We want our own drive wheel unit for the new AGVs: one module that both drives and steers, bolted under the chassis. We'll build 500 a year and want each to cost us no more than about €1,800, motors included. Each carries 800 kg on concrete, indoors, in ordinary warehouse dust, two shifts a day. The supply is 48 V, and the drives in the vehicle are sized for 1,000 W of traction and 400 W of steering. It should travel at 1.3 m/s or more, turn the wheel at least 100° each way, and do a quarter turn within a second, also when standing loaded. The steering has to reach 300 N m for a moment to get out of floor joints. With the power off, the wheel must hold 168 N m on our ramps.

The chassis plate has a 168 mm bore and twelve holes for M8 on a 190 mm circle. Its underside can sit up to 290 mm above the floor. The battery is right above, so only leads may come up through the bore, and whatever guides them may stand 20 mm above that underside at most. When the unit steers, nothing may swing outside a 400 mm circle. Two people have to lift it into place, so keep it under 40 kg.

Tyres wear out, and our service people must be able to change one without opening any gearing. The vehicle has to know the wheel's angle at switch-on, without a homing run. If the steering control ever runs away, the unit must stop itself before anything breaks.

## Design

**What the floor asks for**

The load is 800 kg, or 7,850 N. I put the wheel's middle exactly under the steering axis, so this load goes straight up into the chassis and the steering sees only scrub. With about 61 mm of flat tread and a friction of 0.7, turning on the spot takes roughly 0.7 × 7,850 × 0.061/4 = 84 N m. The 300 N m for floor joints therefore sizes the steering.

A 200 mm wheel and a 3,000 rpm motor allow at most 24:1 at 1.3 m/s. I take 21:1, which gives 143 rpm and 1.50 m/s. The 1,000 W servo gives 3.18 N m, so the wheel gets 67 N m before losses and about 60 after, a push of 600 N. The same ratio turns the 168 N m of holding into 8 N m at the motor shaft, and a small spring-applied brake just reaches that.

**Fitting motor, gears and brake in the circle**

A traction motor standing over the wheel is out: 200 mm of wheel plus 103 mm of motor makes 303 mm, against 290 allowed. A geared motor beside the wheel is also out. Half the wheel (38), a 24 mm cheek, a gearbox as short as 55 mm and the motor reach 220 mm from the axis, and I have 200. So the gearbox goes inside the wheel, with the motor on one side and the brake on the other. The motor then ends at 158 mm and the brake at 141.

One planetary stage can't give 21:1 here: with a 15-tooth sun it needs a 300-tooth ring, which is 300 mm across even at module 1. Two stages do it. The first has 15, 30 and 75 teeth at module 1 and gives 6:1. The second has 20, 25 and 70 teeth at module 1.75, with its planets on fixed pins and its ring turning with the wheel, and gives 3.5:1. At 168 N m each of the three second planets passes 168/(3 × 0.0613) = 914 N at a tooth. Planets and suns are hobbed in 16MnCr5 and case hardened for the two shifts. The internal teeth are broached, so both ring gears are open right through.

The input shaft takes the motor's keyed shaft, runs through the hollow second sun, carries the first sun and ends in the brake.

**Hanging the wheel from one side**

A fork with two cheeks would shut the tyre in. I use one cheek, on the brake side, and leave the motor side open.

The axle is a hub housing bolted to the cheek and an end cap on the motor side, joined through three posts between the planets. Two thin 110 × 140 × 16 bearings stand evenly about the load, so each takes 3.9 kN. The motor-side half crosses the joint on three 10 mm dowels, at 3,925/(3 × 78.5) = 17 MPa. At the cheek the moment is 7,850 × 0.044 = 345 N m. That asks 1.7 kN of the worst of eight M8 screws on a 100 mm circle, against some 16 kN of preload. Where the cheek stands alone above the hub, 7,850 × 0.056 = 440 N m gives 41 MPa even if I count only 112 × 24 mm of its section, which is low for ductile iron.

The price settles how the fork is made. From solid it starts as a 30 kg block of steel, most of which becomes chips. At 500 a year a sand casting with its seats milled is the sensible way. Most parts round the axle are turned, and the flat steel ones laser cut. The motor plate and the brake end cap are aluminium, which saves about 1.3 kg on a unit that isn't far from its limit.

**Turning it under load**

A steering gearmotor on the steering axis would add 127 mm above the wheel and block the leads. Mine hangs beside the cheek, shaft upward, and its pinion runs round a toothed ring fixed to the chassis. Its outermost corner swings at 130 + 43 = 173 mm.

The price also shapes that ring: one 42CrMo4 piece is gear, outer raceway and mounting flange, so I don't buy a slewing bearing and add a gear to it. Inside it, 36 balls of 10 mm in four-point contact carry the load and the tilt.

A bought 35:1 reducer and the 26:104 mesh make 140:1, or 129°/s. The 400 W servo's 1.27 N m becomes 178 N m, about 150 after 15 % of losses, and twice that at peak. At 300 N m the pinion's teeth push with 300/4/0.026/cos 20° = 3.1 kN. An ordinary light reducer shaft won't take that, so I specify a splined one on taper rollers, good for 3.2 kN. The push comes 23 mm from its flange, where the maker must confirm that load.

An absolute encoder has its own 20-tooth pinion on the ring, so play in the drive doesn't enter its reading. The 240° of travel makes 3.5 turns of it, so it must be a multi-turn type. One cam under the ring works a home sensor and two limit switches, which open at about 123°. At 132° the same cam meets the edge of the steering plate and ends the travel.

**Leads that twist, a tyre that wears**

Nine leads leave the unit. Since 120° each way is enough, they simply twist, and I save a slip ring for 26 A. They lie in open ways in the fork, are tied to two brackets on it, and rise through a 44 mm collar. The vehicle must leave 500 mm of free lead above. With the battery right there, its room has to be agreed before release, and its life in twist tested.

The polyurethane tyre is cast on a rim of its own, which slides on the gearbox's output ring. To change it, four M6 screws free the motor with its plate, then twelve M4 free the rim, and two threads jack it off. The gearbox stays shut.

Assembly follows the same split. Gearbox and wheel are built as a cartridge, which is bolted to the cheek; brake and motor follow. The steering plate arrives with its gearmotor and sensors fitted, the leads go into the fork, and the slewing bearing is screwed down through the plate. The cover and the last cable ties follow.

**Against the brief**

- 800 kg: to be tested. The stresses above are low, but the fork's bridge, only 9 to 10 mm thick over the top of the tyre, and bearing, gear and tyre life over two shifts are unproven; bridge, bearings and gears have to be worked out first.
- 48 V, 1,000 W and 400 W: met by the servos' ratings; whether the drives give their peaks, 66 and 22 A, has to be asked.
- 1.3 m/s: met, 1.50.
- 100° each way: met, 120°.
- Quarter turn in a second: 0.70 s at full speed leaves 0.3 s for the ramps; to be tested under load.
- 300 N m of steering: to be tested. I get 302 if losses stay at 15 %, so there is no margin.
- 168 N m held: not met. The brake reaches it only on its rating, 8 × 21, with no margin but the friction in the gears. That is too little on a ramp once the lining wears or picks up grease. Before release the unit needs a stronger brake, its margin still to be worked out and the gears checked for its torque, and a larger one comes close to the steering gearmotor. The motor brings the wheel 150 N m at most, so whether it climbs those ramps has to be worked out from their slope.
- Chassis pattern: twelve M8 on 190 mm, met. The ring's pilot, drawn at the bore's own 168 mm, still needs a clearance. Height: met, 255 mm, with the collar 11 mm above the plate's underside.
- 400 mm circle: met, 346.
- 40 kg: my budget was 30, and the pieces add up to about 34; to be weighed.
- Tyre change with the gearing shut: the gearbox stays shut, but the five leads on the motor side cross the tyre's way out; whether they can be held far enough aside is to be tested.
- Angle at switch-on: met, by an encoder that is absolute over the 3.5 turns.
- Runaway: not met, and still to be tested. The cam meets the plate on about 30 mm², so an estimated 9.5 kN blow at full speed will mark the mild steel: 9,500/30 = 317 MPa, against a yield of 235. At 93 mm from the axis it also puts up to 9,500 × 0.093/4 = 221 N m on a reducer good for 90. The motor's peak alone brings 2 × 1.27 × 35 = 89 N m there, so no buffer can save the reducer while the motor still pushes. So the two switches have to be wired, normally closed and in series, into one of the steering drive's two torque-off channels: either switch then takes the torque off without help from the steering control. To get back, the vehicle is switched off first, as the torque can return once the switch closes again; then the wheel is lifted and the unit turned by hand. It can still coast into the stop, so before release the stop needs a buffer, worked out so that plate, cam and reducer stay whole; it will take some of the 9° beyond the switches.
- Dust: to be tested. Gearbox and ball race are sealed, but the steering teeth are open.
- €1,800: not costed; quotes at 500 a year are needed before release. The cast fork, the three-in-one ring, the laser-cut plates and the twisting leads serve it.

Two more points stay open. The tyre runs only 3 mm under the fork's bridge, so a stone can jam there: it needs a scraper. And nothing but friction holds the steering with the power off; its hold on the ramps has to be worked out, or its motor given a brake.

The model doesn't yet have the changes needed before release: it still has the small 8 N m brake and the switches on the steering drive's limit inputs, and it lacks the pilot's clearance, the scraper and the buffer at the stop.

design.py (build123d, millimetres) builds the pieces and their assembly, and ends with product, the parts list, where each made piece names the folder of its shop programs. Its other words: bodies: what moves as one, the first standing still; joins: how the copies of a body hold; joints: a tree, each at 0 in the pose drawn; couples: gears, screws, belts and cables; cables: drawn only; order: each copy with the way it comes from, and how far; show: about six seconds of the product at work; stands: false if it is held, hung or bolted down; mounted: what a wall, door or bench holds; bends: pressed aside as the other moves; part_of: the larger machine; carries: the load of its use; yearly: how many are made in a year; spec: the ratings, loads, sizes and flows of such a product; drives: what moves each axis; unit: two parts of one bought reducer or screw; tolerances: datums, sizes and fits that matter, by piece. Part 1 of 3:

FILE: design.py
"""AGV drive-and-steer wheel, 48 V: 1,000 W traction through a 21:1 hub gearbox, 400 W steering through 140:1."""
from math import acos, asin, atan2, cos, degrees, hypot, pi, radians, sin, sqrt, tan

from build123d import *


# ---- Main sizes
AXLE_Z = 100  # half the wheel
PLATE_Z, PLATE_T = 213, 8  # steering plate: underside, thickness
PLATE_TOP = PLATE_Z + PLATE_T
RING_Z, RING_FACE = 227, 28  # toothed ring: underside, width of the teeth
STEER_RANGE = 120
EDGE = 0.5  # chamfer of turned edges
EDGE_BREAK = 0.3  # a chamfer mill takes it off cut edges that a hand or a lead meets; on outlines and tooth ends it is not drawn
SLIP = 0.03  # comes off a spigot
SEAT = 0.01  # goes on a shaft under a bearing: k5
GRIP = 0.03  # comes off a hole that holds a dowel
CUP_GRIP = 0.02  # comes off a bore that holds a drawn-cup needle bearing: N6
SLIDE = 0.02  # play of a ground or reamed fit that slides
PIN_PLAY = 0.2  # goes on a drilled hole that a dowel only clocks or keeps
PITCH = {2: 0.4, 3: 0.5, 4: 0.7, 5: 0.8, 6: 1, 8: 1.25}  # ISO coarse threads
CLEAR = {2: 2.4, 3: 3.4, 4: 4.5, 5: 5.5, 6: 6.6, 8: 9}  # ISO 273 medium
COUNTERBORE = {4: 8, 5: 10, 6: 11, 8: 14}
CAP_HEAD = {2: (3.8, 1.5), 4: (7, 3), 5: (8.5, 4), 6: (10, 5), 8: (13, 6)}  # ISO 4762: across, key
BUTTON_HEAD = {4: (7.6, 2.2, 0.3, 2.5), 5: (9.5, 2.75, 0.4, 3), 6: (10.5, 3.3, 0.5, 4)}  # ISO 7380: across, height, rim, key
DRILL_POINT = 140
PRESSURE_ANGLE = 20

# ---- Steering gears: module, teeth, profile shift, backlash taken off each tooth
RING_GEAR = (2, 104, 0, 0.08)
PINION = (2, 26, 0, 0.08)
ENCODER_GEAR = (2, 20, 0, 0.08)
REDUCER_RATIO = 35
PINION_AT, ENCODER_AT = 50, 84  # degrees round the steering axis
PINION_R = RING_GEAR[0] * (RING_GEAR[1] + PINION[1]) / 2
ENCODER_R = RING_GEAR[0] * (RING_GEAR[1] + ENCODER_GEAR[1]) / 2
GEARMOTOR_TURN = PINION_AT - 45  # the square flange's diagonal points at the ring's centre

# ---- Slewing bearing; heights in the rings' steps count from each ring's underside
BALL_D, BALL_R, BALL_Z = 10, 77, 243
BALLS, BALL_STEP = 36, 9.85  # a nylon ball closes the row, so that no spacer has room to tip
RACE_R, RACE_PLAY = 5.3, 0.03  # gothic arch, four-point contact
RACE_OFFSET = (RACE_R - BALL_D / 2 - RACE_PLAY) / sqrt(2)
OUTER_H, INNER_H = 33, 36
OUTER_PILOT_D, OUTER_BORE, INNER_D, INNER_BORE = 168, 156, 152, 100
SEAL_TRACK_D, SEAL_GROOVE_D, SEAL_GROOVE_W, SLEW_SEAL_Z = 144, 162, 2, (232, 254)  # a groove in the outer ring holds each seal strip
SEAL_STRIP, SEAL_BARB, SEAL_LIP = 2.4, 0.25, 0.4  # the strip's thickness; the squeeze of its foot's barbs and of its lip
SEAL_GROOVES = [(SEAL_GROOVE_D, z - RING_Z - SEAL_GROOVE_W / 2, z - RING_Z + SEAL_GROOVE_W / 2) for z in SLEW_SEAL_Z]
OUTER_OUTSIDE = [(212, 0, 0.8), (OUTER_PILOT_D, RING_FACE, 1.5), OUTER_H]
OUTER_INSIDE = [(OUTER_BORE, 0), (158, 29.5), OUTER_H]
INNER_OUTSIDE = [(SEAL_TRACK_D, 0), (INNER_D, 12.5), (SEAL_TRACK_D, 31.5), INNER_H]
INNER_INSIDE = [(INNER_BORE, 0, 1), INNER_H]
MOUNT_R, MOUNT_HOLES, MOUNT_DEPTH = 95, range(15, 360, 30), 16  # vehicle face: twelve M8 on a 190 circle
RING_SCREW_R, RING_SCREWS, RING_SCREW_SINK = 63, [22.5 + 45 * k for k in range(8)], 9
DOWEL_AT, DOWEL_D, DOWEL_L, DOWEL_Z = 135, 6, 20, 205  # clocks ring and plate on the fork
PLUG_AT, PLUG_D, PLUG_END, PLUG_PIN_R, PLUG_PIN = 45, 11, 74.5, 58, (4, 24)  # ball filling hole
PLUG_PIN_HOLE = PLUG_PIN[0] - 0.01  # honed, a press fit on the hardened m6 pin
PLUG_L, PLUG_TRACK_R = PLUG_END - INNER_BORE / 2, BALL_R - 0.2  # the soft plug stands back from the balls
PLUG_OUTSIDE = [(PLUG_D - SLIP, 0, 0.3), PLUG_L]
NIPPLE_AT, NIPPLE_DEPTH, GREASE_D = 225, 8, 3  # greased from above with the star cover off

# ---- Star cover and cable collar
STAR_R, STAR_TIP, STAR_WAIST, STAR_T, STAR_HOLE, STAR_SCREWS, STAR_TAP = 60, 9, 43, 3, 50.2, range(0, 360, 90), 11
STAR_Z = PLATE_TOP + INNER_H
COLLAR_D, COLLAR_H, COLLAR_BORE, COLLAR_ROUND = 66, 6, 44, 4
COLLAR_NECK, COLLAR_DEPTH = 50, 8.5  # it drops in, and a circlip keeps it under the cover
COLLAR_FLAT = 24.1  # from the axis: the twisting leads can't drag it round

# ---- Steering plate, limit switches, cam and home sensor
PLATE_R, LOBE_AT, LOBE_HALF, LOBE_R, LOBE_CORNER = 88, 60, 44, 134, 5
PINION_PAD, ENCODER_PAD = 33, 23  # radii of the lobe round gearmotor and encoder
STOP_HALF, STOP_R = 35, 105.5  # under the ring the lobe is cut back: it meets the cam at 132 degrees
CABLE_NOTCH_X, CABLE_NOTCH_R = 46, 14  # in the plate's bore, over the fork's cable ways
SWITCH_AT, SWITCH_R = (LOBE_AT - 40, LOBE_AT + 40), 116
SWITCH, SWITCH_HOLES, SWITCH_HOLE_Y = (19.8, 10.2, 6.4), 9.5, 2  # subminiature microswitch
SWITCH_BED, SWITCH_BED_CORNER, SWITCH_BED_T = (26, 28), 3.5, 4  # a rebate in each edge of the lobe, and the plate left under it
SWITCH_BED_X, SWITCH_Z = 2, PLATE_Z + SWITCH_BED_T
SWITCH_SLOT = (5.5, 2.5)  # each switch is slid in or out until it opens at 123 degrees
TERMINAL, TERMINAL_X, LEAD_Y, LEAD_HOLE = (0.6, 3.3, 3.2), 8, 10, 5.5  # its lead goes down through the plate
GROMMET_OUTSIDE, GROMMET_INSIDE = [(8, -1.5), (LEAD_HOLE + 0.3, 0), SWITCH_BED_T], [(3.1, -1.5, 0.3), SWITCH_BED_T]
LEVER_TIP, LEVER_T, LEVER_W, LEVER_CURL = (14, -16), 0.3, 3.6, 2.2
CAM_AT, CAM_HALF, CAM_IN, CAM_OUT, CAM_T, CAM_SCREWS = LOBE_AT + 180, 13, 89.5, 104, 10, (-6, 6)
CAM_RISE, CAM_RAMP = 7, 12  # lifts a lever 5 mm, of which the switch needs 2.5, and holds it there up to the stop
CAM_DOWEL_Z = RING_Z - CAM_T + 0.5  # the hardened dowel takes the stop's blow, 9.5 kN at full speed
CAM_DOWEL_HOLE = (DOWEL_D + 0.05, 11.5)  # in the outer ring
COUNTERSINK = 9  # ISO 10642 M4
SENSOR_R, SENSOR_D, SENSOR_L, SENSOR_GAP = 96, 12, 38, 2  # M12 x 1 inductive sensor, flush type
SENSOR_ROOM = 14  # radius round its axis that the steel plate leaves free
BRACKET_W, BRACKET_H, BRACKET_ARM, BRACKET_BACK, BRACKET_FOOT = 22, 14, 6, 24, 12
BRACKET_HOLES, BRACKET_SINK = [(-18.5, -5.5), (-18.5, 5.5)], 4.5

# ---- Steering gearmotor, encoder and their pinions
REDUCER_D, REDUCER_NOSE, REDUCER_L, REDUCER_FLANGE = 62, 13, 54.5, 10.5
REDUCER_SPIGOT, REDUCER_SCREW_R, REDUCER_SCREWS = 40, 26, range(0, 360, 90)  # four M5 on a 52 circle
REDUCER_SCALLOP, REDUCER_SCALLOP_R = (7, 5), 28  # across and deep, round the screws that hold the reducer together
SPLINE, REDUCER_COLLAR, REDUCER_SHOULDER, REDUCER_TIP, REDUCER_TAP = (6, 16, 20, 4), 24, 4, 21.5, 16  # ISO 14: splines, core, outside, width
PINION_Z, PINION_H, PINION_HUB, PINION_RECESS = PLATE_Z + REDUCER_SHOULDER, 28, 10, 18
PINION_OUTSIDE = [(36, 0), (56, PINION_HUB, 0.8), PINION_H]
PINION_INSIDE = [(SPLINE[1] + SLIDE, 0), (30, PINION_RECESS), PINION_H]
PINION_SPLINE_R = SPLINE[2] / 2 + 0.2  # the core centres it, and the tips stand clear
PINION_SPLINE_W = SPLINE[3] + 0.05  # within H11, as ISO 14 has it for a hub that is hardened after broaching
ENCODER_D, ENCODER_L, ENCODER_PILOT, ENCODER_SHAFT, ENCODER_TIP = 38, 33, 20, 6, 19.5
ENCODER_SCREW_R, ENCODER_SCREWS = 15, (60, 180, 300)  # three M3 on a 30 circle
ENCODER_GEAR_Z, ENCODER_GEAR_H, ENCODER_GEAR_HUB, ENCODER_GEAR_BORE, SET_SCREW_Z = 222, 16, 8, 11.5, 4
ENCODER_GEAR_OUTSIDE = [(14, 0), (44, ENCODER_GEAR_HUB, 0.8), ENCODER_GEAR_H]

# ---- Servo motors: standard 80 and 60 mm flanges
SERVO_80 = dict(frame=80, flat=50, flange=6, body=81.5, seam=91, length=103, spigot=70, circle=90, screw=6, shaft=19, tip=35, key=6, key_l=18,
                grooves=[(0, 30)], box=(27, 28, 12), box_at=84.5, glands=(12, 8), rotor=40)
SERVO_60 = dict(frame=60, flat=39, flange=4, body=53, seam=62, length=72.5, spigot=50, circle=70, screw=5, shaft=14, tip=30, key=5, key_l=18,
                grooves=[(side * x, 1.6) for side in (-1, 1) for x in (7.5, 10.5, 13.5)], box=(20, 24, 10), box_at=62, glands=(9.4, 8), rotor=28)
FLANGE_SCREWS = range(45, 360, 90)
BOX_SLOPE, BOX_TAP = 25, 6  # the terminal box's front leans back; depth of its screws' threads
NAMEPLATE, NAMEPLATE_AT = (22, 41, 0.2), 28.5  # on top of the traction motor

# ---- Fork; its origin is where the two axes cross
FORK_TOP = PLATE_Z - AXLE_Z
FORK_HALF, FORK_FACE, FORK_NOSE, FORK_BACK, FORK_BACK_HALF = 70.5, (-20, 35), -68, 78.5, 53
BRIDGE_Z, CHEEK_R, CHEEK_HALF, CHEEK_IN = 78.5, 59, 61, 41.5
TUNNEL_R, TUNNEL_FLARE, DRAFT, CAST_ROUND = 103, 108, 1, 3
FORK_CONE_R, FORK_SPIGOT_BORE, FORK_SPIGOT_H = 82, 88, 14
CHEEK_SEAT, CHEEK_OUT, CHEEK_SPOT, CHEEK_BORE = 44, 68, 120, 83  # machined faces along the wheel axis
CHEEK_SCREW_R, CHEEK_SCREWS, CHEEK_SCREW_SINK = 50, [22.5 + 45 * k for k in range(8)], 9
CAP_SCREW_DEPTH, RING_SCREW_DEPTH = 14, 13
SLOT_W, SLOT_END, SLOT_FLOOR, SLOT_CORNER = 32, 44, 88, 9  # cable ways; they end outside the tyre, which the bridge covers
SLOT_CHAMFER, SLOT_CHAMFER_W, SPIGOT_GAP_END = 6, 15.5, 28  # the leads climb over a chamfer, and through a gap in the spigot
POCKET_Y, POCKET_Z, POCKET, POCKET_FLOOR, POCKET_CORNER = 34, 82, (22, 30), 71, 5.5
LABEL, LABEL_X, LABEL_Z = (51, 25, 0.3), 7.5, 94

# ---- Wheel and hub gearbox; z of these pieces is the station along the wheel axis, from the wheel's middle
WHEEL_HALF, TREAD_HALF, TYRE_SHOULDER, TYRE_ROUND, RIM_D, RIM_BORE = 38, 32, 90, 3, 165, 156
RIM_FLANGE_X, RIM_FLANGE_BORE = -41, 136  # the tyre comes off on its rim, and the gearbox stays shut
RIM_SCREW_R, RIM_SCREWS, RIM_JACKS, RIM_TAP = 74, range(0, 360, 30), (15, 195), 10  # twelve M4, and two threads to jack it off
RIM_GROOVES = [(RIM_D - 2, x - 2, x + 2) for x in range(-28, 29, 14)]  # they key the tyre to the rim
SUN_1, PLANET_1, RING_1 = (1, 15, 0.3, 0.05), (1, 30, -0.3, 0.05), (1, 75, -0.3, -0.1)  # 6:1
SUN_2, PLANET_2, RING_2 = (1.75, 20, 0, 0.07), (1.75, 25, 0, 0.07), (1.75, 70, 0, -0.08)  # 3.5:1
ORBIT_1, ORBIT_2 = SUN_1[0] * (SUN_1[1] + PLANET_1[1]) / 2, SUN_2[0] * (SUN_2[1] + PLANET_2[1]) / 2
PLANETS_AT = (45, 165, 285)
WHEEL_BEARING, CARRIER_BEARING, INPUT_BEARING, TAIL_BEARING = (110, 140, 16), (30, 42, 7), (30, 47, 9), (12, 28, 8)  # 61822, 6806, 6906, 6001
WHEEL_SEAL, SHAFT_SEAL = (115, 140, 12), (12, 28, 7)  # DIN 3760 AS
NEEDLES_1, NEEDLES_2 = (8, 12, 10), (10, 14, 15)  # HK0810, HK1015
THRUST_1, THRUST_2 = (8, 21, 1), (10, 24, 1)  # AS0821, AS1024
CLIP_42, CLIP_47 = (43.2, -2.3, 1.5), (48.2, -2.3, 1.5)  # SB snap rings for bores, which have no lugs: groove, width, thickness
CLIP_11, CLIP_12, CLIP_30, CLIP_50 = (10.5, 1.8, 1, 3.3), (11.5, 1.8, 1, 3.3), (28.6, 3.5, 1.5, 5), (47, 5.1, 2, 6.9)  # DIN 471, with the lugs' height
CLIP_PLAY, END_PLAY = 0.1, 0.1
WHEEL_FLOAT, TAIL_FLOAT = 0.15, 1.5  # room behind the motor-side wheel bearing and behind the tail bearing
WEB_HALF, POST_HALF, TEETH_HALF = 9.5, 9, 8.5
SHOULDER_X = WEB_HALF + WHEEL_BEARING[2]
OUTPUT_HALF = SHOULDER_X + WHEEL_SEAL[2]  # the seals are pressed home on the bearings' outer rings
CARRIER_BEARING_X, INPUT_BEARING_X, TAIL_BEARING_X, SHAFT_SEAL_X = 10.5, -23, 55, 68
STAGE_1 = (30, 41)
MOTOR_X, MOTOR_PLATE_X, MOTOR_PLATE, MOTOR_PLATE_CORNER = -55, -42, 115, 7
PLATE_SCREW_R, PLATE_SCREWS, PLATE_SCREW_SINK, PLATE_TAP = 50, range(15, 360, 90), 7, 12  # the motor comes off with its plate
RIM_OUTSIDE = [(RIM_D - 1, RIM_FLANGE_X), (RIM_D, -WHEEL_HALF, 0), WHEEL_HALF]
RIM_INSIDE = [(RIM_FLANGE_BORE, RIM_FLANGE_X), (RIM_BORE, -OUTPUT_HALF, 1), WHEEL_HALF]
OUTPUT_OUTSIDE = [(RIM_BORE - 2 * SLIP, -OUTPUT_HALF, 1), OUTPUT_HALF]
WHEEL_SEAT, AXLE_SEAT = WHEEL_BEARING[1] - 0.02, WHEEL_BEARING[0] - SLIDE  # M7 for the ring that turns, g6 for the ring that stands
OUTPUT_INSIDE = [(WHEEL_SEAT, -OUTPUT_HALF, 1), (135, -WEB_HALF), (119.5, -TEETH_HALF), (135, TEETH_HALF), (WHEEL_SEAT, WEB_HALF, 1), OUTPUT_HALF]
RING_1_OUTSIDE = [(CHEEK_BORE + 0.08, STAGE_1[0]), (CHEEK_BORE - SLIP, CHEEK_SEAT - EDGE), 48]  # its free end is the gearbox's pilot in the cheek
RING_1_INSIDE = [(72.8, STAGE_1[0], 0.3), (78, STAGE_1[1]), 48]
HOUSING_OUTSIDE = [(107, -POST_HALF), (AXLE_SEAT, WEB_HALF), (WHEEL_SEAL[0], SHOULDER_X, 1), CHEEK_SEAT]
HOUSING_INSIDE = [(39.5, -POST_HALF), (CARRIER_BEARING[1], CARRIER_BEARING_X), (64, 21.5), (78, 27.5), (CHEEK_BORE, STAGE_1[0]), CHEEK_SEAT]
WINDOW_W, PIN_2_L, PIN_DEPTH, HOUSING_TAP = 51, 40, 11, 17.5
POSTS_AT = [a + 60 for a in PLANETS_AT]
POST_SCREW_R, POST_SCREWS, POST_SCREW_SINK, POST_TAP = 42, [a + side for a in POSTS_AT for side in (-15, 15)], 9, 13
POST_DOWEL_R, POST_DOWEL = 32, (10, 24)  # three dowels carry the wheel's load across the joint in the axle
MOTOR_CAP_OUTSIDE = [(SERVO_80["spigot"] - SLIP, -47), (WHEEL_SEAL[0], MOTOR_PLATE_X, 1), (AXLE_SEAT, -SHOULDER_X - WHEEL_FLOAT, 1), -POST_HALF]
MOTOR_CAP_INSIDE = [(60, -47), (INPUT_BEARING[1], -28), (43, INPUT_BEARING_X + INPUT_BEARING[2]), -POST_HALF]
INPUT_SEAT_FIT = (-0.018, 0.007)  # K7, ground in one holding with the motor plate's spigot
BRAKE_SHAFT, SEAL_LEAD_IN = 11, 2  # the seal's lip passes over keyseat and grooves untouched
SHAFT_OUTSIDE = [(34, -50), (INPUT_BEARING[0] + SEAT, INPUT_BEARING_X), (17.6, -10, 0.3), (TAIL_BEARING[0] + SEAT, STAGE_1[1]),
                 (SHAFT_SEAL[0] - SLIDE, 66), (BRAKE_SHAFT - SLIDE, 80), 115]  # the bearing slides over the tail to its seat
SHAFT_BORE_END, SHAFT_RELIEF, SHAFT_KEYWAY = -19, (25, -29, -25), 12.3  # for the motor's keyed shaft
SHAFT_NECK = (13, 18, STAGE_1[0])  # the hob runs out here
SHAFT_CENTRE = (4, 2.5)  # the spot drill and depth of the centre hole
HEXAGON, HEXAGON_X = 24, 22  # the carrier drives the second sun by it; it has found its socket 3 mm before the seat grips
SUN_HEXAGON = HEXAGON + 0.07  # pressed into its socket, so that the reversing torque can't work the carrier loose
SUN_OUTSIDE = [(38.5, -TEETH_HALF), (33.5, TEETH_HALF, 0.3), (CARRIER_BEARING[0] + SEAT, CARRIER_BEARING_X), (27, HEXAGON_X - 0.2, 1.5), 28.8]
SUN_INSIDE = [(18.5, -TEETH_HALF), SUN_OUTSIDE[-1]]
CARRIER_D, CARRIER_X, CARRIER_FACE, PIN_1_L, CARRIER_RING_T, CARRIER_RING_BORE = 60, 22, 29, 22, 3, 28
PLANET_1_W, PLANET_2_W = 10, 15.8
PLANET_1_X = CARRIER_FACE + THRUST_1[2] + END_PLAY
CARRIER_RING_X = PLANET_1_X + PLANET_1_W + END_PLAY + THRUST_1[2]  # the ring is screwed down on three posts, which set the planets' end play
CARRIER_OUTSIDE = [(33.5, CARRIER_BEARING_X + CARRIER_BEARING[2], 0.3), (CARRIER_D, CARRIER_X), CARRIER_RING_X]
CARRIER_INSIDE = [(CARRIER_BEARING[0] - SLIP, CARRIER_OUTSIDE[0][1], 0.3), (HEXAGON - 0.5, HEXAGON_X, 1), (30, CARRIER_FACE), CARRIER_RING_X]
CARRIER_WINDOW, CARRIER_TAP = 33, 8.5
PIN_1_POSITION = 0.02  # the zone that each pin hole of carrier and carrier ring lies in
CARRIER_RING_HOLE = NEEDLES_1[0] + 0.05  # its play takes up both zones, so that any ring goes onto any carrier's three pins

# ---- Brake side
FLANGE_X, FRICTION_X, MAGNET_X, BRAKE_END = 79, 95, 110, 140
BRAKE_CAP_OUTSIDE = [(42, 51), (CHEEK_BORE - SLIP, 62), (112, CHEEK_OUT), (60 - SLIP, FLANGE_X), 82]
BRAKE_CAP_INSIDE = [(TAIL_BEARING[1] + SLIDE, 51, 1), (24, TAIL_BEARING_X + TAIL_BEARING[2] + TAIL_FLOAT), (SHAFT_SEAL[1], SHAFT_SEAL_X, 1), 82]
BAND_SEAT = 113
BAND_STRETCH = (1, 2.2)  # the dust band grips flange and magnet
FLANGE_OUTSIDE = [(119, FLANGE_X, 0.8), (BAND_SEAT, 90), FRICTION_X]
FLANGE_INSIDE = [(60, FLANGE_X), (36, 82.5), FRICTION_X]
FLANGE_SINK = 9
BRAKE_D, BRAKE_SCREW_R, BRAKE_SCREWS, BRAKE_SCREW_SINK = 104, 45, (90, 210, 330), 8  # three M5 on a 90 circle
BRAKE_GAP, DISC_D, DISC_T, HUB_X, HUB_L, HUB_HEXAGON = 0.15, 77, 8, 93, 18, 25  # drawn released
BRAKE_KEY, BRAKE_KEY_SEAT, BRAKE_KEYWAY = (4, 14), 2.5, 7.3  # DIN 6885
BRAKE_SPRING, BRAKE_SPRING_R, BRAKE_COIL = (6.4, 9, 18), 45, (52, 76, 22)
BAND_X, BAND_D, LID_D, BRAKE_LEAD_X, BRAKE_LEAD_AT = (92, 116), 117, 56, 124, 124

# ---- Harness
BUNDLE_D, TIE_Z, HARNESS_PLUG_Z, HARNESS_PLUG = 30.5, 290, 303, (36, 16)
LEAN_Z, LEAN, LEAN_AT = 252, 8, 200  # the bundle curves aside on its way to the plug
FORK_TIE, FORK_TIE_D = Plane((100, 6, 195), x_dir=(0.25, -1, 0), z_dir=(1, 0.25, -0.3)), 16.5
MOTOR_TIE, MOTOR_TIE_D = Plane((122.7, 51, 175.2), x_dir=(0, 0.4, 1), z_dir=(0.08, 1, -0.4)), 14.5
BEND = 3.4  # a cable's bend radius, in diameters
TIE = (3.6, 1.1)  # a cable tie's strap
TAB_T, TAB_W, TAB_L, TAB_FOLD, TAB_BEND = 1.5, 26, 22, 32, 135  # two cable brackets: every lead is tied to the tab of one
TAB_TIE, TAB_WAIST = 12, (5, 20)
EAR_X, EAR_Y, EAR_W, EAR_TAP = 20, 25, 14, 8
EAR_HOLES = [(side * EAR_X, way * EAR_Y) for side in (1, -1) for way in (1, -1)]
TAB = Plane((TAB_FOLD, 0, 2 * TAB_T), x_dir=(0, -1, 0), z_dir=(cos(radians(TAB_BEND)), 0, sin(radians(TAB_BEND)))).location * Pos(0, 2 * TAB_T)  # its face, where the bend ends
BRAKE_SIDE_LEADS = [(8, -4, 4), (6, 3, 3), (5, 8.5, 2.5), (3, -9, 1.5)]  # diameter, and place across and above the tab
MOTOR_SIDE_LEADS = [(11, 0.3, 5.5), (6, -7.9, 3), (5, 7.8, 2.5), (4, -7.4, 8), (3, 7.3, 6.5)]
SPREAD = 1.2  # the leads fan out on their way to the plug


def polar(r, angle):
    return r * cos(radians(angle)), r * sin(radians(angle))


def circle_of(r, angles, z=0):
    return [(*polar(r, a), z) for a in angles]


def from_below(r, angles, z):
    """Places on a circle, for holes that run upward."""
    return [Pos(p) * Rot(180, 0, 0) for p in circle_of(r, angles, z)]


def contour(steps, inside=False):
    """(radius, z) along a stepped cylinder: (diameter, start[, chamfer]) for each step, then the end. Outer corners are chamfered."""
    rows, way, points = steps[:-1], -1 if inside else 1, []
    for k, (d, start, *edge) in enumerate(rows):
        end, ends = rows[k + 1][1] if k + 1 < len(rows) else steps[-1], []
        for other, z, along in ((k - 1, start, 1), (k + 1, end, -1)):
            drop = way * (d - rows[other][0]) / 2 if 0 <= other < len(rows) else 10
            size = min(edge[0] if edge else EDGE, 0.6 * drop)
            ends += [(d / 2 - way * size, z), (d / 2, z + along * size)][::along] if size > 0 else [(d / 2, z)]
        points += ends
    return points


def section(outside, inside=None):
    """Half section of a turned piece, to be revolved about Z."""
    bore = contour(inside, True) if inside else [(0, outside[0][1]), (0, outside[-1])]
    with BuildSketch(Plane.XZ) as sketch:
        Polygon(*contour(outside), *bore[::-1], align=None)
    return sketch.sketch


def band(d_in, d_out, start, end):
    """Half section of a plain ring or groove."""
    with BuildSketch(Plane.XZ) as sketch:
        Polygon((d_in / 2, start), (d_out / 2, start), (d_out / 2, end), (d_in / 2, end), align=None)
    return sketch.sketch


def clip_groove(clip, start, way=1):
    """(diameter, from, to) of a circlip's groove that begins at a bearing's face."""
    return (clip[0], *sorted((start, start + way * (clip[2] + CLIP_PLAY))))


HOUSING_GROOVE = clip_groove(CLIP_42, CARRIER_BEARING_X + CARRIER_BEARING[2])
MOTOR_CAP_GROOVE = clip_groove(CLIP_47, INPUT_BEARING_X, -1)
COLLAR_GROOVE = clip_groove(CLIP_50, -STAR_T - END_PLAY, -1)
SHAFT_GROOVES = [clip_groove(CLIP_30, INPUT_BEARING_X + INPUT_BEARING[2]), clip_groove(CLIP_12, TAIL_BEARING_X, -1), clip_groove(CLIP_12, TAIL_BEARING_X + TAIL_BEARING[2]),
                 clip_groove(CLIP_11, HUB_X, -1), clip_groove(CLIP_11, HUB_X + HUB_L)]


def drilled(d, depth):
    """A blind hole down from z = 0, with the drill's point."""
    with BuildPart() as hole:
        with BuildSketch(Plane.XZ):
            Polygon((0, 0), (0, -depth - d / 2 / tan(radians(DRILL_POINT / 2))), (d / 2, -depth), (d / 2, 0), align=None)
        revolve(axis=Axis.Z)
    return hole.part


def tapped(d, depth):
    """A tapped hole down from z = 0; the drill goes two and a half pitches deeper."""
    with BuildPart() as hole:
        add(drilled(tap_drill(d), depth + 2.5 * PITCH[d]))
        Cylinder(d / 2, depth, align=(Align.CENTER, Align.CENTER, Align.MAX))
    return hole.part


def tap_drill(d):
    return round(d - PITCH[d] + 0.01, 1)


def flank(gear, low, high, count=6):
    """(radius, half the tooth's angle) up an involute flank."""
    module, teeth, shift, backlash = gear
    alpha, pitch_r = radians(PRESSURE_ANGLE), module * teeth / 2
    base_r = pitch_r * cos(alpha)
    at_base = (module * (pi / 2 + 2 * shift * tan(alpha)) - backlash) / (2 * pitch_r) + tan(alpha) - alpha
    first, last = (sqrt(max(r / base_r, 1) ** 2 - 1) for r in (low, high))
    rolls = [sqrt(first ** 2 + (last ** 2 - first ** 2) * k / (count - 1)) for k in range(count)]
    return [(base_r * hypot(1, t), degrees(at_base - t + atan2(t, 1))) for t in rolls]


def gear_radii(gear):
    """Root and tip radius; for an internal gear, those of the room inside it."""
    module, teeth, shift, backlash = gear
    below, above = (1, 1.25) if backlash < 0 else (1.25, 1)
    return module * (teeth / 2 + shift - below), module * (teeth / 2 + shift + above)


def toothed(gear, z):
    """Outline of an involute gear at height z, one tooth on +X."""
    teeth, (root, tip) = gear[1], gear_radii(gear)
    side = flank(gear, root, tip)
    with BuildSketch(Plane.XY.offset(z)) as sketch:
        with BuildLine():
            for k in range(teeth):
                at, step = 360 * k / teeth, 360 / teeth
                for way in (-1, 1):
                    Spline(*[polar(r, at + way * a) for r, a in side])
                    if side[0][0] > root + 0.01:
                        Line(polar(root, at + way * side[0][1]), polar(side[0][0], at + way * side[0][1]))
                ThreePointArc(polar(tip, at - side[-1][1]), polar(tip, at), polar(tip, at + side[-1][1]))
                ThreePointArc(polar(root, at + side[0][1]), polar(root, at + step / 2), polar(root, at + step - side[0][1]))
        make_face()
    return sketch.sketch


def meshing(gear, phase, other, toward):
    """How far another gear is turned, if it stands in that direction and meshes with this one."""
    return toward + 180 + 180 / other[1] + (toward - phase) * gear[1] / other[1]


def ring_phase(planet, phase, ring, toward):
    return toward - (toward - phase) * planet[1] / ring[1]


def race(z, side):
    """Half section of a gothic-arch raceway: side 1 in the outer ring, -1 in the inner."""
    with BuildSketch(Plane.XZ) as sketch:
        with Locations((BALL_R - side * RACE_OFFSET, z + RACE_OFFSET)):
            Circle(RACE_R)
        with Locations((BALL_R - side * RACE_OFFSET, z - RACE_OFFSET)):
            Circle(RACE_R, mode=Mode.INTERSECT)
    return sketch.sketch


def radial(angle, r, z):
    """A plane at radius r that faces the axis: a hole from it runs outward."""
    return Plane((*polar(r, angle), z), z_dir=(*polar(-1, angle), 0))


# ---- Slewing bearing and top


def make_outer_ring():
    with BuildPart() as ring:
        revolve(section(OUTER_OUTSIDE, OUTER_INSIDE), Axis.Z)
        extrude(toothed(RING_GEAR, 0), OUTER_H, dir=(0, 0, 1), mode=Mode.INTERSECT)
        revolve(race(BALL_Z - RING_Z, 1), Axis.Z, mode=Mode.SUBTRACT)
        for groove in SEAL_GROOVES:
            revolve(band(0, *groove), Axis.Z, mode=Mode.SUBTRACT)
        with Locations(*circle_of(MOUNT_R, MOUNT_HOLES, RING_FACE)):
            add(tapped(8, MOUNT_DEPTH), mode=Mode.SUBTRACT)
            CounterSinkHole(8 / 2, 8 / 2 + EDGE_BREAK, MOUNT_DEPTH / 2, 90)
        with Locations(*circle_of(MOUNT_R, [CAM_AT + a for a in CAM_SCREWS], RING_FACE)):
            CounterSinkHole(CLEAR[4] / 2, COUNTERSINK / 2, counter_sink_angle=90)
        with Locations(Pos(*polar(MOUNT_R, CAM_AT)) * Rot(180, 0, 0)):
            add(drilled(CAM_DOWEL_HOLE[0], CAM_DOWEL_HOLE[1]), mode=Mode.SUBTRACT)
    return ring.part


def make_inner_ring():
    race_z = BALL_Z - PLATE_TOP
    with BuildPart() as ring:
        revolve(section(INNER_OUTSIDE, INNER_INSIDE), Axis.Z)
        revolve(race(race_z, -1), Axis.Z, mode=Mode.SUBTRACT)
        with Locations(*circle_of(RING_SCREW_R, RING_SCREWS, INNER_H)):
            CounterBoreHole(CLEAR[8] / 2, COUNTERBORE[8] / 2, RING_SCREW_SINK)
            CounterSinkHole(COUNTERBORE[8] / 2, COUNTERBORE[8] / 2 + EDGE_BREAK, RING_SCREW_SINK / 2, 90)
        with Locations(*circle_of(STAR_R, STAR_SCREWS, INNER_H)):
            add(tapped(5, STAR_TAP), mode=Mode.SUBTRACT)
        with Locations((*polar(RING_SCREW_R, DOWEL_AT), INNER_H)):
            Hole((DOWEL_D + PIN_PLAY) / 2)
        with Locations((*polar(PLUG_PIN_R, PLUG_AT), INNER_H)):
            Hole(PLUG_PIN_HOLE / 2)
        with Locations(radial(PLUG_AT, INNER_BORE / 2 - 1, race_z)):
            add(drilled(PLUG_D, 30), mode=Mode.SUBTRACT)
        with Locations(radial(NIPPLE_AT, INNER_BORE / 2 - 1, race_z)):
            add(tapped(6, NIPPLE_DEPTH), mode=Mode.SUBTRACT)
            add(drilled(GREASE_D, 28), mode=Mode.SUBTRACT)
    return ring.part


def make_filling_plug():
    """Along Z from the ring's bore; its end carries the raceway on."""
    with BuildPart() as plug:
        revolve(section(PLUG_OUTSIDE), Axis.Z)
        with Locations(Plane.XZ.shift_origin((0, 0, -INNER_BORE / 2))):
            Torus(PLUG_TRACK_R, BALL_D / 2, mode=Mode.SUBTRACT)
        with Locations(Plane.XZ.shift_origin((0, 0, PLUG_PIN_R - INNER_BORE / 2))):
            Cylinder((PLUG_PIN[0] + PIN_PLAY) / 2, 2 * PLUG_D, mode=Mode.SUBTRACT)
    return plug.part


def star_outline():
    """Four round tips, joined by hollow arcs that touch them."""
    reach = STAR_WAIST - STAR_TIP
    far = (STAR_R ** 2 - reach ** 2) / (sqrt(2) * STAR_R - 2 * reach)
    lean = degrees(atan2(far / sqrt(2), far / sqrt(2) - STAR_R))
    touch = lambda at, way: Vector(*polar(STAR_R, at)) + Vector(*polar(STAR_TIP, at + way * lean))
    with BuildSketch() as sketch:
        with BuildLine():
            for at in STAR_SCREWS:
                ThreePointArc(touch(at, -1), polar(STAR_R + STAR_TIP, at), touch(at, 1))
                ThreePointArc(touch(at, 1), polar(STAR_WAIST, at + 45), touch(at + 90, -1))
        make_face()
    return sketch.sketch


def star_hole():
    with BuildSketch() as sketch:
        Circle(STAR_HOLE / 2)
        with Locations((COLLAR_FLAT + (STAR_HOLE - COLLAR_NECK) / 2, 0)):
            Rectangle(STAR_HOLE, STAR_HOLE, align=(Align.MIN, Align.CENTER), mode=Mode.SUBTRACT)
    return sketch.sketch


def make_star_cover():
    with BuildPart() as cover:
        extrude(star_outline(), STAR_T, dir=(0, 0, 1))
        extrude(star_hole(), STAR_T, dir=(0, 0, 1), mode=Mode.SUBTRACT)
        with Locations(*circle_of(STAR_R, STAR_SCREWS)):
            Hole(CLEAR[5] / 2)
    return cover.part


def make_collar():
    bore, neck = COLLAR_BORE / 2, COLLAR_NECK / 2
    with BuildPart() as collar:
        with BuildSketch(Plane.XZ) as half:
            Polygon((bore, COLLAR_H), (bore, 1 - COLLAR_DEPTH), (bore + 1, -COLLAR_DEPTH), (neck - 1, -COLLAR_DEPTH), (neck, 1 - COLLAR_DEPTH), (neck, 0),
                    (COLLAR_D / 2, 0), (COLLAR_D / 2, COLLAR_H), align=None)
            top = half.vertices().group_by(Axis.Y)[-1].sort_by(Axis.X)
            fillet(top[-1], COLLAR_ROUND)
            fillet(half.vertices().group_by(Axis.Y)[-1].sort_by(Axis.X)[0], COLLAR_ROUND / 2)
        revolve(axis=Axis.Z)
        revolve(band(COLLAR_GROOVE[0], COLLAR_D, *COLLAR_GROOVE[1:]), Axis.Z, mode=Mode.SUBTRACT)
        with Locations((COLLAR_FLAT, 0, 0)):
            Box(COLLAR_D, COLLAR_D, COLLAR_DEPTH, align=(Align.MIN, Align.CENTER, Align.MAX), mode=Mode.SUBTRACT)
    return collar.part


# ---- Steering plate and what it carries


def plate_outline():
    """A disc, and a lobe whose straight edges point at the axis; its neck under the ring makes the hard stops."""
    first, last = LOBE_AT - LOBE_HALF, LOBE_AT + LOBE_HALF
    inset = degrees(asin(LOBE_CORNER / (LOBE_R - LOBE_CORNER)))
    pads = [(polar(LOBE_R - LOBE_CORNER, first + inset), LOBE_CORNER), (polar(PINION_R, PINION_AT), PINION_PAD),
            (polar(ENCODER_R, ENCODER_AT), ENCODER_PAD), (polar(LOBE_R - LOBE_CORNER, last - inset), LOBE_CORNER)]
    normals = [first - 90]
    for ((ax, ay), ra), ((bx, by), rb) in zip(pads, pads[1:]):
        normals.append(degrees(atan2(by - ay, bx - ax) - acos((ra - rb) / hypot(bx - ax, by - ay))) % 360)
    normals.append(last + 90)
    with BuildSketch() as sketch:
        with BuildLine():
            here = polar(STOP_R, first)
            for (centre, r), a, b in zip(pads, normals, normals[1:]):
                start, middle, end = (Vector(*centre) + Vector(*polar(r, t)) for t in (a, a + (b - a) % 360 / 2, b))
                Line(here, start)
                ThreePointArc(start, middle, end)
                here = end
            Line(here, polar(STOP_R, last))
            for edge, stop in ((first, LOBE_AT - STOP_HALF), (last, LOBE_AT + STOP_HALF)):
                ThreePointArc(polar(STOP_R, edge), polar(STOP_R, (edge + stop) / 2), polar(STOP_R, stop))
                Line(polar(STOP_R, stop), polar(PLATE_R, stop))
            ThreePointArc(polar(PLATE_R, LOBE_AT + STOP_HALF), polar(PLATE_R, CAM_AT), polar(PLATE_R, LOBE_AT - STOP_HALF))
        make_face()
        with Locations(polar(SENSOR_R, CAM_AT)):
            Circle(SENSOR_ROOM, mode=Mode.SUBTRACT)
        fillet([v for v in sketch.vertices() if min(abs(hypot(v.X, v.Y) - r) for r in (PLATE_R, STOP_R)) < 0.01], 1)
    return sketch.sketch


def plate_window(bore):
    """The middle bore, with a notch for the leads on each side."""
    with BuildSketch() as sketch:
        Circle(bore / 2)
        with Locations((-CABLE_NOTCH_X, 0), (CABLE_NOTCH_X, 0)):
            Circle(CABLE_NOTCH_R)
    return sketch.sketch


def shifted(at, r, turn, points):
    """Points of a part that stands at radius r and angle at, and is turned by turn."""
    return [tuple(Vector(*polar(r, at)) + Vector(x, y).rotate(Axis.Z, turn))[:2] for x, y, *_ in points]


REDUCER_HOLES = shifted(PINION_AT, PINION_R, GEARMOTOR_TURN, circle_of(REDUCER_SCREW_R, REDUCER_SCREWS))
ENCODER_HOLES = shifted(ENCODER_AT, ENCODER_R, ENCODER_AT, circle_of(ENCODER_SCREW_R, ENCODER_SCREWS))
SWITCH_PLACES = [Location((*polar(SWITCH_R, a), 0), a - 90) for a in SWITCH_AT]
SWITCH_SCREWS = [place * Pos(side * SWITCH_HOLES / 2, SWITCH_HOLE_Y) for place in SWITCH_PLACES for side in (-1, 1)]
SWITCH_BEDS = [place * Pos(side * SWITCH_BED_X, 0) for place, side in zip(SWITCH_PLACES, (1, -1))]
LEAD_HOLES = [polar(SWITCH_R + LEAD_Y, a) for a in SWITCH_AT]
BRACKET_SCREWS = shifted(CAM_AT, SENSOR_R, CAM_AT, BRACKET_HOLES)
PLATE_BORES = [((0, 0), INNER_BORE), (polar(PINION_R, PINION_AT), REDUCER_SPIGOT), (polar(ENCODER_R, ENCODER_AT), ENCODER_PILOT)]


def make_steering_plate():
    with BuildPart() as plate:
        extrude(plate_outline(), PLATE_T, dir=(0, 0, 1))
        for centre, d in PLATE_BORES:
            with Locations((*centre, PLATE_T), Pos(centre) * Rot(180, 0, 0)):
                CounterSinkHole(d / 2, d / 2 + EDGE_BREAK, counter_sink_angle=90)
        extrude(plate_window(INNER_BORE - 2), PLATE_T, dir=(0, 0, 1), mode=Mode.SUBTRACT)
        with BuildSketch(Plane.XY.offset(SWITCH_BED_T)):
            with Locations(*SWITCH_BEDS):
                RectangleRounded(*SWITCH_BED, SWITCH_BED_CORNER)
        extrude(amount=PLATE_T, mode=Mode.SUBTRACT)
        with BuildSketch():
            with Locations(*SWITCH_SCREWS):
                SlotOverall(*SWITCH_SLOT, rotation=90)
        extrude(amount=PLATE_T, mode=Mode.SUBTRACT)
        for places, d in ((circle_of(RING_SCREW_R, RING_SCREWS), CLEAR[8]), (REDUCER_HOLES, CLEAR[5]), (ENCODER_HOLES, CLEAR[3]),
                          (LEAD_HOLES, LEAD_HOLE), (BRACKET_SCREWS, 4), ([polar(RING_SCREW_R, DOWEL_AT)], DOWEL_D + PIN_PLAY)):
            with Locations(*places):
                Hole(d / 2)
    return plate.part


def cam_outline():
    """A piece of a ring about the steering axis, with a ramp at each end; its origin is on the screws' circle."""
    ramp = degrees(CAM_RAMP / CAM_OUT)
    at = lambda r, a: Vector(*polar(r, a)) - Vector(MOUNT_R, 0)
    with BuildSketch() as sketch:
        with BuildLine():
            ThreePointArc(at(CAM_IN, -CAM_HALF), at(CAM_IN, 0), at(CAM_IN, CAM_HALF))
            ThreePointArc(at(CAM_OUT, ramp - CAM_HALF), at(CAM_OUT, 0), at(CAM_OUT, CAM_HALF - ramp))
            for way in (-1, 1):
                Polyline(at(CAM_IN, way * CAM_HALF), at(CAM_OUT - CAM_RISE, way * CAM_HALF), at(CAM_OUT, way * (CAM_HALF - ramp)))
        make_face()
    return sketch.sketch


CAM_HOLES = [(x - MOUNT_R, y) for x, y, _ in circle_of(MOUNT_R, CAM_SCREWS)]


def make_limit_cam():
    with BuildPart() as cam:
        extrude(cam_outline(), CAM_T, dir=(0, 0, 1))
        with Locations(*CAM_HOLES):
            Hole(4 / 2)
        Hole((DOWEL_D - GRIP) / 2)
    return cam.part


def bracket_outline():
    with BuildSketch() as sketch:
        Circle(BRACKET_W / 2)
        Rectangle(BRACKET_BACK, BRACKET_W, align=(Align.MAX, Align.CENTER))
        fillet(sketch.vertices().group_by(Axis.X)[0], 1)
    return sketch.sketch


def make_sensor_bracket():
    with BuildPart() as bracket:
        extrude(bracket_outline(), BRACKET_H, dir=(0, 0, 1))
        with Locations((BRACKET_FOOT - BRACKET_BACK, 0, BRACKET_ARM)):
            Box(2 * BRACKET_BACK, 2 * BRACKET_W, BRACKET_H, align=(Align.MIN, Align.CENTER, Align.MIN), mode=Mode.SUBTRACT)
        Hole(SENSOR_D / 2)
        with Locations(*[Pos(p) * Rot(180, 0, 0) for p in BRACKET_HOLES]):
            CounterBoreHole(CLEAR[4] / 2, COUNTERBORE[4] / 2, BRACKET_SINK)
    return bracket.part


def keyway(width, reach, z):
    """A keyway from the axis out along +X, at height z."""
    with BuildSketch(Plane.XY.offset(z)) as sketch:
        Rectangle(reach, width, align=(Align.MIN, Align.CENTER))
    return sketch.sketch


def splines(core, reach, width, z):
    """A straight-sided spline's section at height z."""
    with BuildSketch(Plane.XY.offset(z)) as sketch:
        Circle(core / 2)
        with PolarLocations(0, SPLINE[0]):
            Rectangle(reach, width, align=(Align.MIN, Align.CENTER))
    return sketch.sketch


def make_steering_pinion():
    with BuildPart() as pinion:
        revolve(section(PINION_OUTSIDE, PINION_INSIDE), Axis.Z)
        extrude(toothed(PINION, 0), PINION_H, dir=(0, 0, 1), mode=Mode.INTERSECT)
        extrude(splines(SPLINE[1] - 1, PINION_SPLINE_R, PINION_SPLINE_W, 0), PINION_RECESS, mode=Mode.SUBTRACT)
    return pinion.part


def make_encoder_pinion():
    with BuildPart() as pinion:
        revolve(section(ENCODER_GEAR_OUTSIDE), Axis.Z)
        extrude(toothed(ENCODER_GEAR, 0), ENCODER_GEAR_H, dir=(0, 0, 1), mode=Mode.INTERSECT)
        with Locations(Rot(180, 0, 0)):
            add(drilled(ENCODER_SHAFT + 0.02, ENCODER_GEAR_BORE), mode=Mode.SUBTRACT)
        with BuildSketch(Plane.YZ):
            with Locations((0, SET_SCREW_Z)):
                Circle(3 / 2)
        extrude(amount=ENCODER_GEAR_HUB, mode=Mode.SUBTRACT)
    return pinion.part


# ---- Fork


def fork_blank(top=FORK_TOP):
    """The casting without its spigot: a bridge over the wheel and one cheek, drafted down from the top face."""
    nose_half = FORK_HALF - (FORK_FACE[0] - FORK_NOSE) * tan(radians(30))
    plan = [(FORK_NOSE, nose_half), (FORK_FACE[0], FORK_HALF), (FORK_FACE[1], FORK_HALF), (FORK_BACK, FORK_BACK_HALF)]
    lean = degrees(asin((CHEEK_HALF - CHEEK_R) / BRIDGE_Z))
    touch = polar(CHEEK_R, -lean)
    with BuildPart() as blank:
        with BuildSketch(Plane.XY.offset(top)) as outline:
            Polygon(*[(x, -y) for x, y in plan], *plan[::-1], align=None)
            fillet(outline.vertices(), 2 * CAST_ROUND)
        extrude(amount=-(top + CHEEK_R + 1), taper=DRAFT)
        with BuildSketch(Plane.YZ) as side:
            with BuildLine():
                corners = [touch, (CHEEK_HALF, BRIDGE_Z), (FORK_HALF + 10, BRIDGE_Z + 0.5), (FORK_HALF + 10, top + 1)]
                Polyline(*corners, *[(-y, z) for y, z in corners[::-1]])
                ThreePointArc((-touch[0], touch[1]), (0, -CHEEK_R), touch)
            make_face()
            fillet([v for v in side.vertices() if abs(v.Y - BRIDGE_Z) < 0.01], CAST_ROUND + 1)
        extrude(amount=FORK_BACK + 1, both=True, mode=Mode.INTERSECT)
        tilted = Plane((CHEEK_IN, 0, 0), x_dir=(cos(radians(DRAFT)), 0, sin(radians(DRAFT))), z_dir=(0, -1, 0))
        with BuildSketch(tilted) as tunnel:
            Polygon((0, 0), (0, TUNNEL_R), (FORK_FACE[0] - CHEEK_IN, TUNNEL_R + 1), (FORK_NOSE - CHEEK_IN - 2, TUNNEL_FLARE), (FORK_NOSE - CHEEK_IN - 2, 0), align=None)
            fillet(tunnel.vertices().group_by(Axis.X)[-1].sort_by(Axis.Y)[-1], CAST_ROUND)
        revolve(axis=Axis(tilted.origin, tilted.x_dir), mode=Mode.SUBTRACT)
    return blank.part

def make_fork():
    outer_face = Plane.YZ.offset(CHEEK_OUT)
    with BuildPart() as fork:
        add(fork_blank())
        with BuildSketch(Plane.XZ):
            Polygon((FORK_CONE_R, FORK_TOP), (FORK_CONE_R + 20, FORK_TOP - 20), (FORK_CONE_R + 20, FORK_TOP), align=None)
        revolve(axis=Axis.Z, mode=Mode.SUBTRACT)
        with BuildSketch(Plane.XZ):
            spigot, top = (INNER_BORE - SLIP) / 2, FORK_TOP + FORK_SPIGOT_H
            Polygon((FORK_SPIGOT_BORE / 2, FORK_TOP), (spigot, FORK_TOP), (spigot, top - 1), (spigot - 1, top), (FORK_SPIGOT_BORE / 2, top), align=None)
        revolve(axis=Axis.Z)
        for end, floor in ((SLOT_END, SLOT_FLOOR), (SPIGOT_GAP_END, FORK_TOP)):
            with BuildSketch(Plane.XY.offset(floor)):
                with PolarLocations(end + FORK_BACK / 2, 2):
                    RectangleRounded(FORK_BACK, SLOT_W, SLOT_CORNER)
            extrude(amount=FORK_TOP, mode=Mode.SUBTRACT)
        with BuildSketch(Plane.XY.offset(FORK_TOP)):
            with PolarLocations(SLOT_END + 2, 2):
                SlotCenterToCenter(SLOT_CHAMFER_W, 2 * (SLOT_CHAMFER + 2), rotation=90)
        extrude(amount=-SLOT_CHAMFER - 1, taper=45, mode=Mode.SUBTRACT)
        with Locations(*[(x, y, FORK_TOP) for x, y in EAR_HOLES]):
            add(tapped(4, EAR_TAP), mode=Mode.SUBTRACT)
        with Locations(*circle_of(RING_SCREW_R, RING_SCREWS, FORK_TOP)):
            add(tapped(8, RING_SCREW_DEPTH), mode=Mode.SUBTRACT)
        with Locations((*polar(RING_SCREW_R, DOWEL_AT), FORK_TOP)):
            add(drilled(DOWEL_D - GRIP, PLATE_Z - DOWEL_Z + 0.5), mode=Mode.SUBTRACT)
        with BuildSketch(outer_face):
            Circle(CHEEK_SPOT / 2)
        extrude(amount=20, mode=Mode.SUBTRACT)
        with BuildSketch(Plane.YZ.offset(CHEEK_SEAT)):
            Circle(CHEEK_SPOT / 2)
        extrude(amount=-10, mode=Mode.SUBTRACT)
        with BuildSketch(Plane.YZ.offset(POCKET_FLOOR)):
            with Locations((-POCKET_Y, POCKET_Z), (POCKET_Y, POCKET_Z)):
                RectangleRounded(*POCKET, POCKET_CORNER)
        extrude(amount=20, mode=Mode.SUBTRACT)
        with Locations(outer_face):
            CounterSinkHole(CHEEK_BORE / 2, CHEEK_BORE / 2 + EDGE, CHEEK_OUT - CHEEK_SEAT + 1, 90)
            with Locations(*circle_of(CHEEK_SCREW_R, CHEEK_SCREWS)):
                CounterBoreHole(CLEAR[8] / 2, COUNTERBORE[8] / 2, CHEEK_SCREW_SINK, CHEEK_OUT - CHEEK_SEAT + 1)
            with Locations(*circle_of(CHEEK_SCREW_R, FLANGE_SCREWS)):
                add(tapped(6, CAP_SCREW_DEPTH), mode=Mode.SUBTRACT)
    return fork.part


def bracket_base():
    """A cable bracket up to its bend; its origin is on the steering axis."""
    with BuildSketch() as sketch:
        with Locations((EAR_X, 0)):
            SlotCenterToCenter(2 * EAR_Y, EAR_W, rotation=90)
            Rectangle(TAB_FOLD - EAR_X, TAB_W, align=(Align.MIN, Align.CENTER))
        fillet([v for v in sketch.vertices() if v.X < TAB_FOLD - 1 and abs(v.Y) < TAB_W / 2 + 0.01], 2)
    return sketch.sketch


def tab_outline():
    """A tab from the end of its bend, along +X; the tie lies in its waist."""
    with BuildSketch() as sketch:
        Rectangle(TAB_L, TAB_W, align=(Align.MIN, Align.CENTER))
        fillet(sketch.vertices().group_by(Axis.X)[-1], 3)
        with Locations(*[(TAB_TIE, side * (TAB_WAIST[1] + TAB_W) / 2) for side in (-1, 1)]):
            RectangleRounded(TAB_WAIST[0], TAB_W, 0.6, mode=Mode.SUBTRACT)
    return sketch.sketch


def make_cable_bracket():
    tab = Plane(TAB)
    with BuildPart() as bracket:
        extrude(bracket_base(), TAB_T, dir=(0, 0, 1))
        with Locations(*EAR_HOLES[:2]):
            Hole(CLEAR[4] / 2)
        with BuildSketch(tab):
            Rectangle(TAB_W, TAB_T, align=(Align.CENTER, Align.MAX))
        revolve(axis=Axis((TAB_FOLD, 0, 2 * TAB_T), (0, 1, 0)), revolution_arc=TAB_BEND)
        with BuildSketch(Plane(tab.origin, x_dir=tab.z_dir, z_dir=tab.y_dir)):
            add(tab_outline())
        extrude(amount=-TAB_T)
    return bracket.part


def label_outline():
    with BuildSketch() as sketch:
        RectangleRounded(*LABEL[:2], 2)
    return sketch.sketch


def make_rating_plate():
    with BuildPart() as label:
        extrude(label_outline(), LABEL[2])
    return label.part


# ---- Wheel and hub gearbox


def make_tyre():
    with BuildPart() as tyre:
        with BuildSketch(Plane.XZ) as half:
            side = [(RIM_D / 2, WHEEL_HALF), (TYRE_SHOULDER, WHEEL_HALF), (AXLE_Z, TREAD_HALF)]
            Polygon(*[(r, -z) for r, z in side], *side[::-1], align=None)
            fillet([v for v in half.vertices() if v.X > RIM_D / 2 + 1], TYRE_ROUND)
        revolve(axis=Axis.Z)
        for d, start, end in RIM_GROOVES:
            revolve(band(d, RIM_D, start, end), Axis.Z)
    return tyre.part


def make_rim():
    with BuildPart() as rim:
        revolve(section(RIM_OUTSIDE, RIM_INSIDE), Axis.Z)
        for d, start, end in RIM_GROOVES:
            revolve(band(d, RIM_D, start, end), Axis.Z, mode=Mode.SUBTRACT)
        with Locations(*from_below(RIM_SCREW_R, RIM_SCREWS, RIM_FLANGE_X)):
            CounterSinkHole(CLEAR[4] / 2, COUNTERSINK / 2, counter_sink_angle=90)
        with Locations(*circle_of(RIM_SCREW_R, RIM_JACKS)):
            Hole(4 / 2)
    return rim.part


def make_output_ring():
    with BuildPart() as ring:
        revolve(section(OUTPUT_OUTSIDE, OUTPUT_INSIDE), Axis.Z)
        extrude(toothed(RING_2, 0), WEB_HALF, both=True, mode=Mode.SUBTRACT)
        with Locations(*from_below(RIM_SCREW_R, RIM_SCREWS, -OUTPUT_HALF)):
            add(tapped(4, RIM_TAP), mode=Mode.SUBTRACT)
    return ring.part


def make_fixed_ring_gear():
    with BuildPart() as ring:
        revolve(section(RING_1_OUTSIDE, RING_1_INSIDE), Axis.Z)
        extrude(toothed(RING_1, STAGE_1[0]), STAGE_1[1] - STAGE_1[0], dir=(0, 0, 1), mode=Mode.SUBTRACT)
    return ring.part


def planet_steps(gear, needles, width):
    return [(2 * gear_radii(gear)[1], 0, 0.3), width], [(needles[1] - CUP_GRIP, 0, 0.3), width]


def planet(gear, needles, width):
    with BuildPart() as wheel:
        revolve(section(*planet_steps(gear, needles, width)), Axis.Z)
        extrude(toothed(gear, 0), width, dir=(0, 0, 1), mode=Mode.INTERSECT)
    return wheel.part


def make_first_planet():
    return planet(PLANET_1, NEEDLES_1, PLANET_1_W)


def make_second_planet():
    return planet(PLANET_2, NEEDLES_2, PLANET_2_W)


def make_second_sun():
    with BuildPart() as sun:
        revolve(section(SUN_OUTSIDE, SUN_INSIDE), Axis.Z)
        extrude(toothed(SUN_2, -TEETH_HALF), SUN_OUTSIDE[-1] + TEETH_HALF, dir=(0, 0, 1), mode=Mode.INTERSECT)
        with BuildSketch(Plane.XY.offset(SUN_OUTSIDE[-2][1])):
            Circle(CARRIER_BEARING[0])
            RegularPolygon(SUN_HEXAGON / 2, 6, major_radius=False, mode=Mode.SUBTRACT)
        extrude(amount=10, mode=Mode.SUBTRACT)
    return sun.part


def windows(orbit, width, z):
    """Room for three planets, open to the outside."""
    with BuildSketch(Plane.XY.offset(z)) as sketch:
        with PolarLocations(orbit + width / 2, len(PLANETS_AT), PLANETS_AT[0]):
            SlotCenterToCenter(width, width)
    return sketch.sketch


def make_carrier():
    with BuildPart() as carrier:
        revolve(section(CARRIER_OUTSIDE, CARRIER_INSIDE), Axis.Z)
        extrude(windows(ORBIT_1, CARRIER_WINDOW, CARRIER_FACE), CARRIER_RING_X - CARRIER_FACE, mode=Mode.SUBTRACT)
        with BuildSketch(Plane.XY.offset(HEXAGON_X)):
            RegularPolygon(HEXAGON / 2, 6, major_radius=False)
        extrude(amount=CARRIER_FACE - HEXAGON_X, mode=Mode.SUBTRACT)
        with Locations(*circle_of(ORBIT_1, PLANETS_AT, CARRIER_FACE)):
            Hole((NEEDLES_1[0] - GRIP) / 2)
        with Locations(*circle_of(ORBIT_1, POSTS_AT, CARRIER_RING_X)):
            add(tapped(4, CARRIER_TAP), mode=Mode.SUBTRACT)
    return carrier.part


def make_carrier_ring():
    with BuildPart() as ring:
        with BuildSketch():
            Circle(CARRIER_D / 2)
            Circle(CARRIER_RING_BORE / 2, mode=Mode.SUBTRACT)
        extrude(amount=CARRIER_RING_T)
        with Locations(*from_below(ORBIT_1, PLANETS_AT, 0)):
            CounterSinkHole(CARRIER_RING_HOLE / 2, CARRIER_RING_HOLE / 2 + EDGE, counter_sink_angle=90)
        with Locations(*circle_of(ORBIT_1, POSTS_AT)):
            Hole(CLEAR[4] / 2)
    return ring.part


def shaft_contour(steps):
    """The input shaft's last step is a long cone, which leads the seal's lip onto its track."""
    *body, _, (r, z), before_end, end = contour(steps)
    return [*body, (r, z + SEAL_LEAD_IN), before_end, end]


def make_input_shaft():
    start = SHAFT_OUTSIDE[0][1]
    with BuildPart() as shaft:
        with BuildSketch(Plane.XZ):
            Polygon((0, start), *shaft_contour(SHAFT_OUTSIDE), (0, SHAFT_OUTSIDE[-1]), align=None)
        revolve(axis=Axis.Z)
        with BuildSketch(Plane.XY.offset(STAGE_1[0])):
            Circle(SHAFT_OUTSIDE[0][0] / 2)
            add(toothed(SUN_1, 0), mode=Mode.SUBTRACT)
        extrude(amount=STAGE_1[1] - STAGE_1[0], mode=Mode.SUBTRACT)
        for d, a, b in (SHAFT_NECK, *SHAFT_GROOVES):
            revolve(band(d, d + 6, a, b), Axis.Z, mode=Mode.SUBTRACT)
        with Locations(Pos(0, 0, start) * Rot(180, 0, 0)):
            add(drilled(SERVO_80["shaft"] + 0.02, SHAFT_BORE_END - start), mode=Mode.SUBTRACT)
            CounterSinkHole(SERVO_80["shaft"] / 2, SERVO_80["shaft"] / 2 + EDGE, 1, 90)
        revolve(band(0, *SHAFT_RELIEF), Axis.Z, mode=Mode.SUBTRACT)
        extrude(keyway(SERVO_80["key"], SHAFT_KEYWAY, start), SHAFT_RELIEF[1] - start, mode=Mode.SUBTRACT)
        with BuildSketch(Plane.YZ.offset(BRAKE_SHAFT / 2 - BRAKE_KEY_SEAT)):
            with Locations((0, HUB_X + HUB_L / 2)):
                SlotOverall(*BRAKE_KEY[::-1], rotation=90)
        extrude(amount=BRAKE_KEY[0], mode=Mode.SUBTRACT)
    return shaft.part


def make_hub_housing():
    with BuildPart() as housing:
        revolve(section(HOUSING_OUTSIDE, HOUSING_INSIDE), Axis.Z)
        revolve(band(0, *HOUSING_GROOVE), Axis.Z, mode=Mode.SUBTRACT)
        extrude(windows(ORBIT_2, WINDOW_W, POST_HALF), -2 * POST_HALF, mode=Mode.SUBTRACT)
        with Locations(*from_below(ORBIT_2, PLANETS_AT, POST_HALF)):
            add(drilled(NEEDLES_2[0] - GRIP, PIN_DEPTH), mode=Mode.SUBTRACT)
        with Locations(*from_below(POST_DOWEL_R, POSTS_AT, -POST_HALF)):
            add(drilled(POST_DOWEL[0] - GRIP, POST_DOWEL[1] / 2), mode=Mode.SUBTRACT)
        with Locations(*from_below(POST_SCREW_R, POST_SCREWS, -POST_HALF)):
            add(tapped(6, POST_TAP), mode=Mode.SUBTRACT)
        with Locations(*circle_of(CHEEK_SCREW_R, CHEEK_SCREWS, CHEEK_SEAT)):
            add(tapped(8, HOUSING_TAP), mode=Mode.SUBTRACT)
    return housing.part
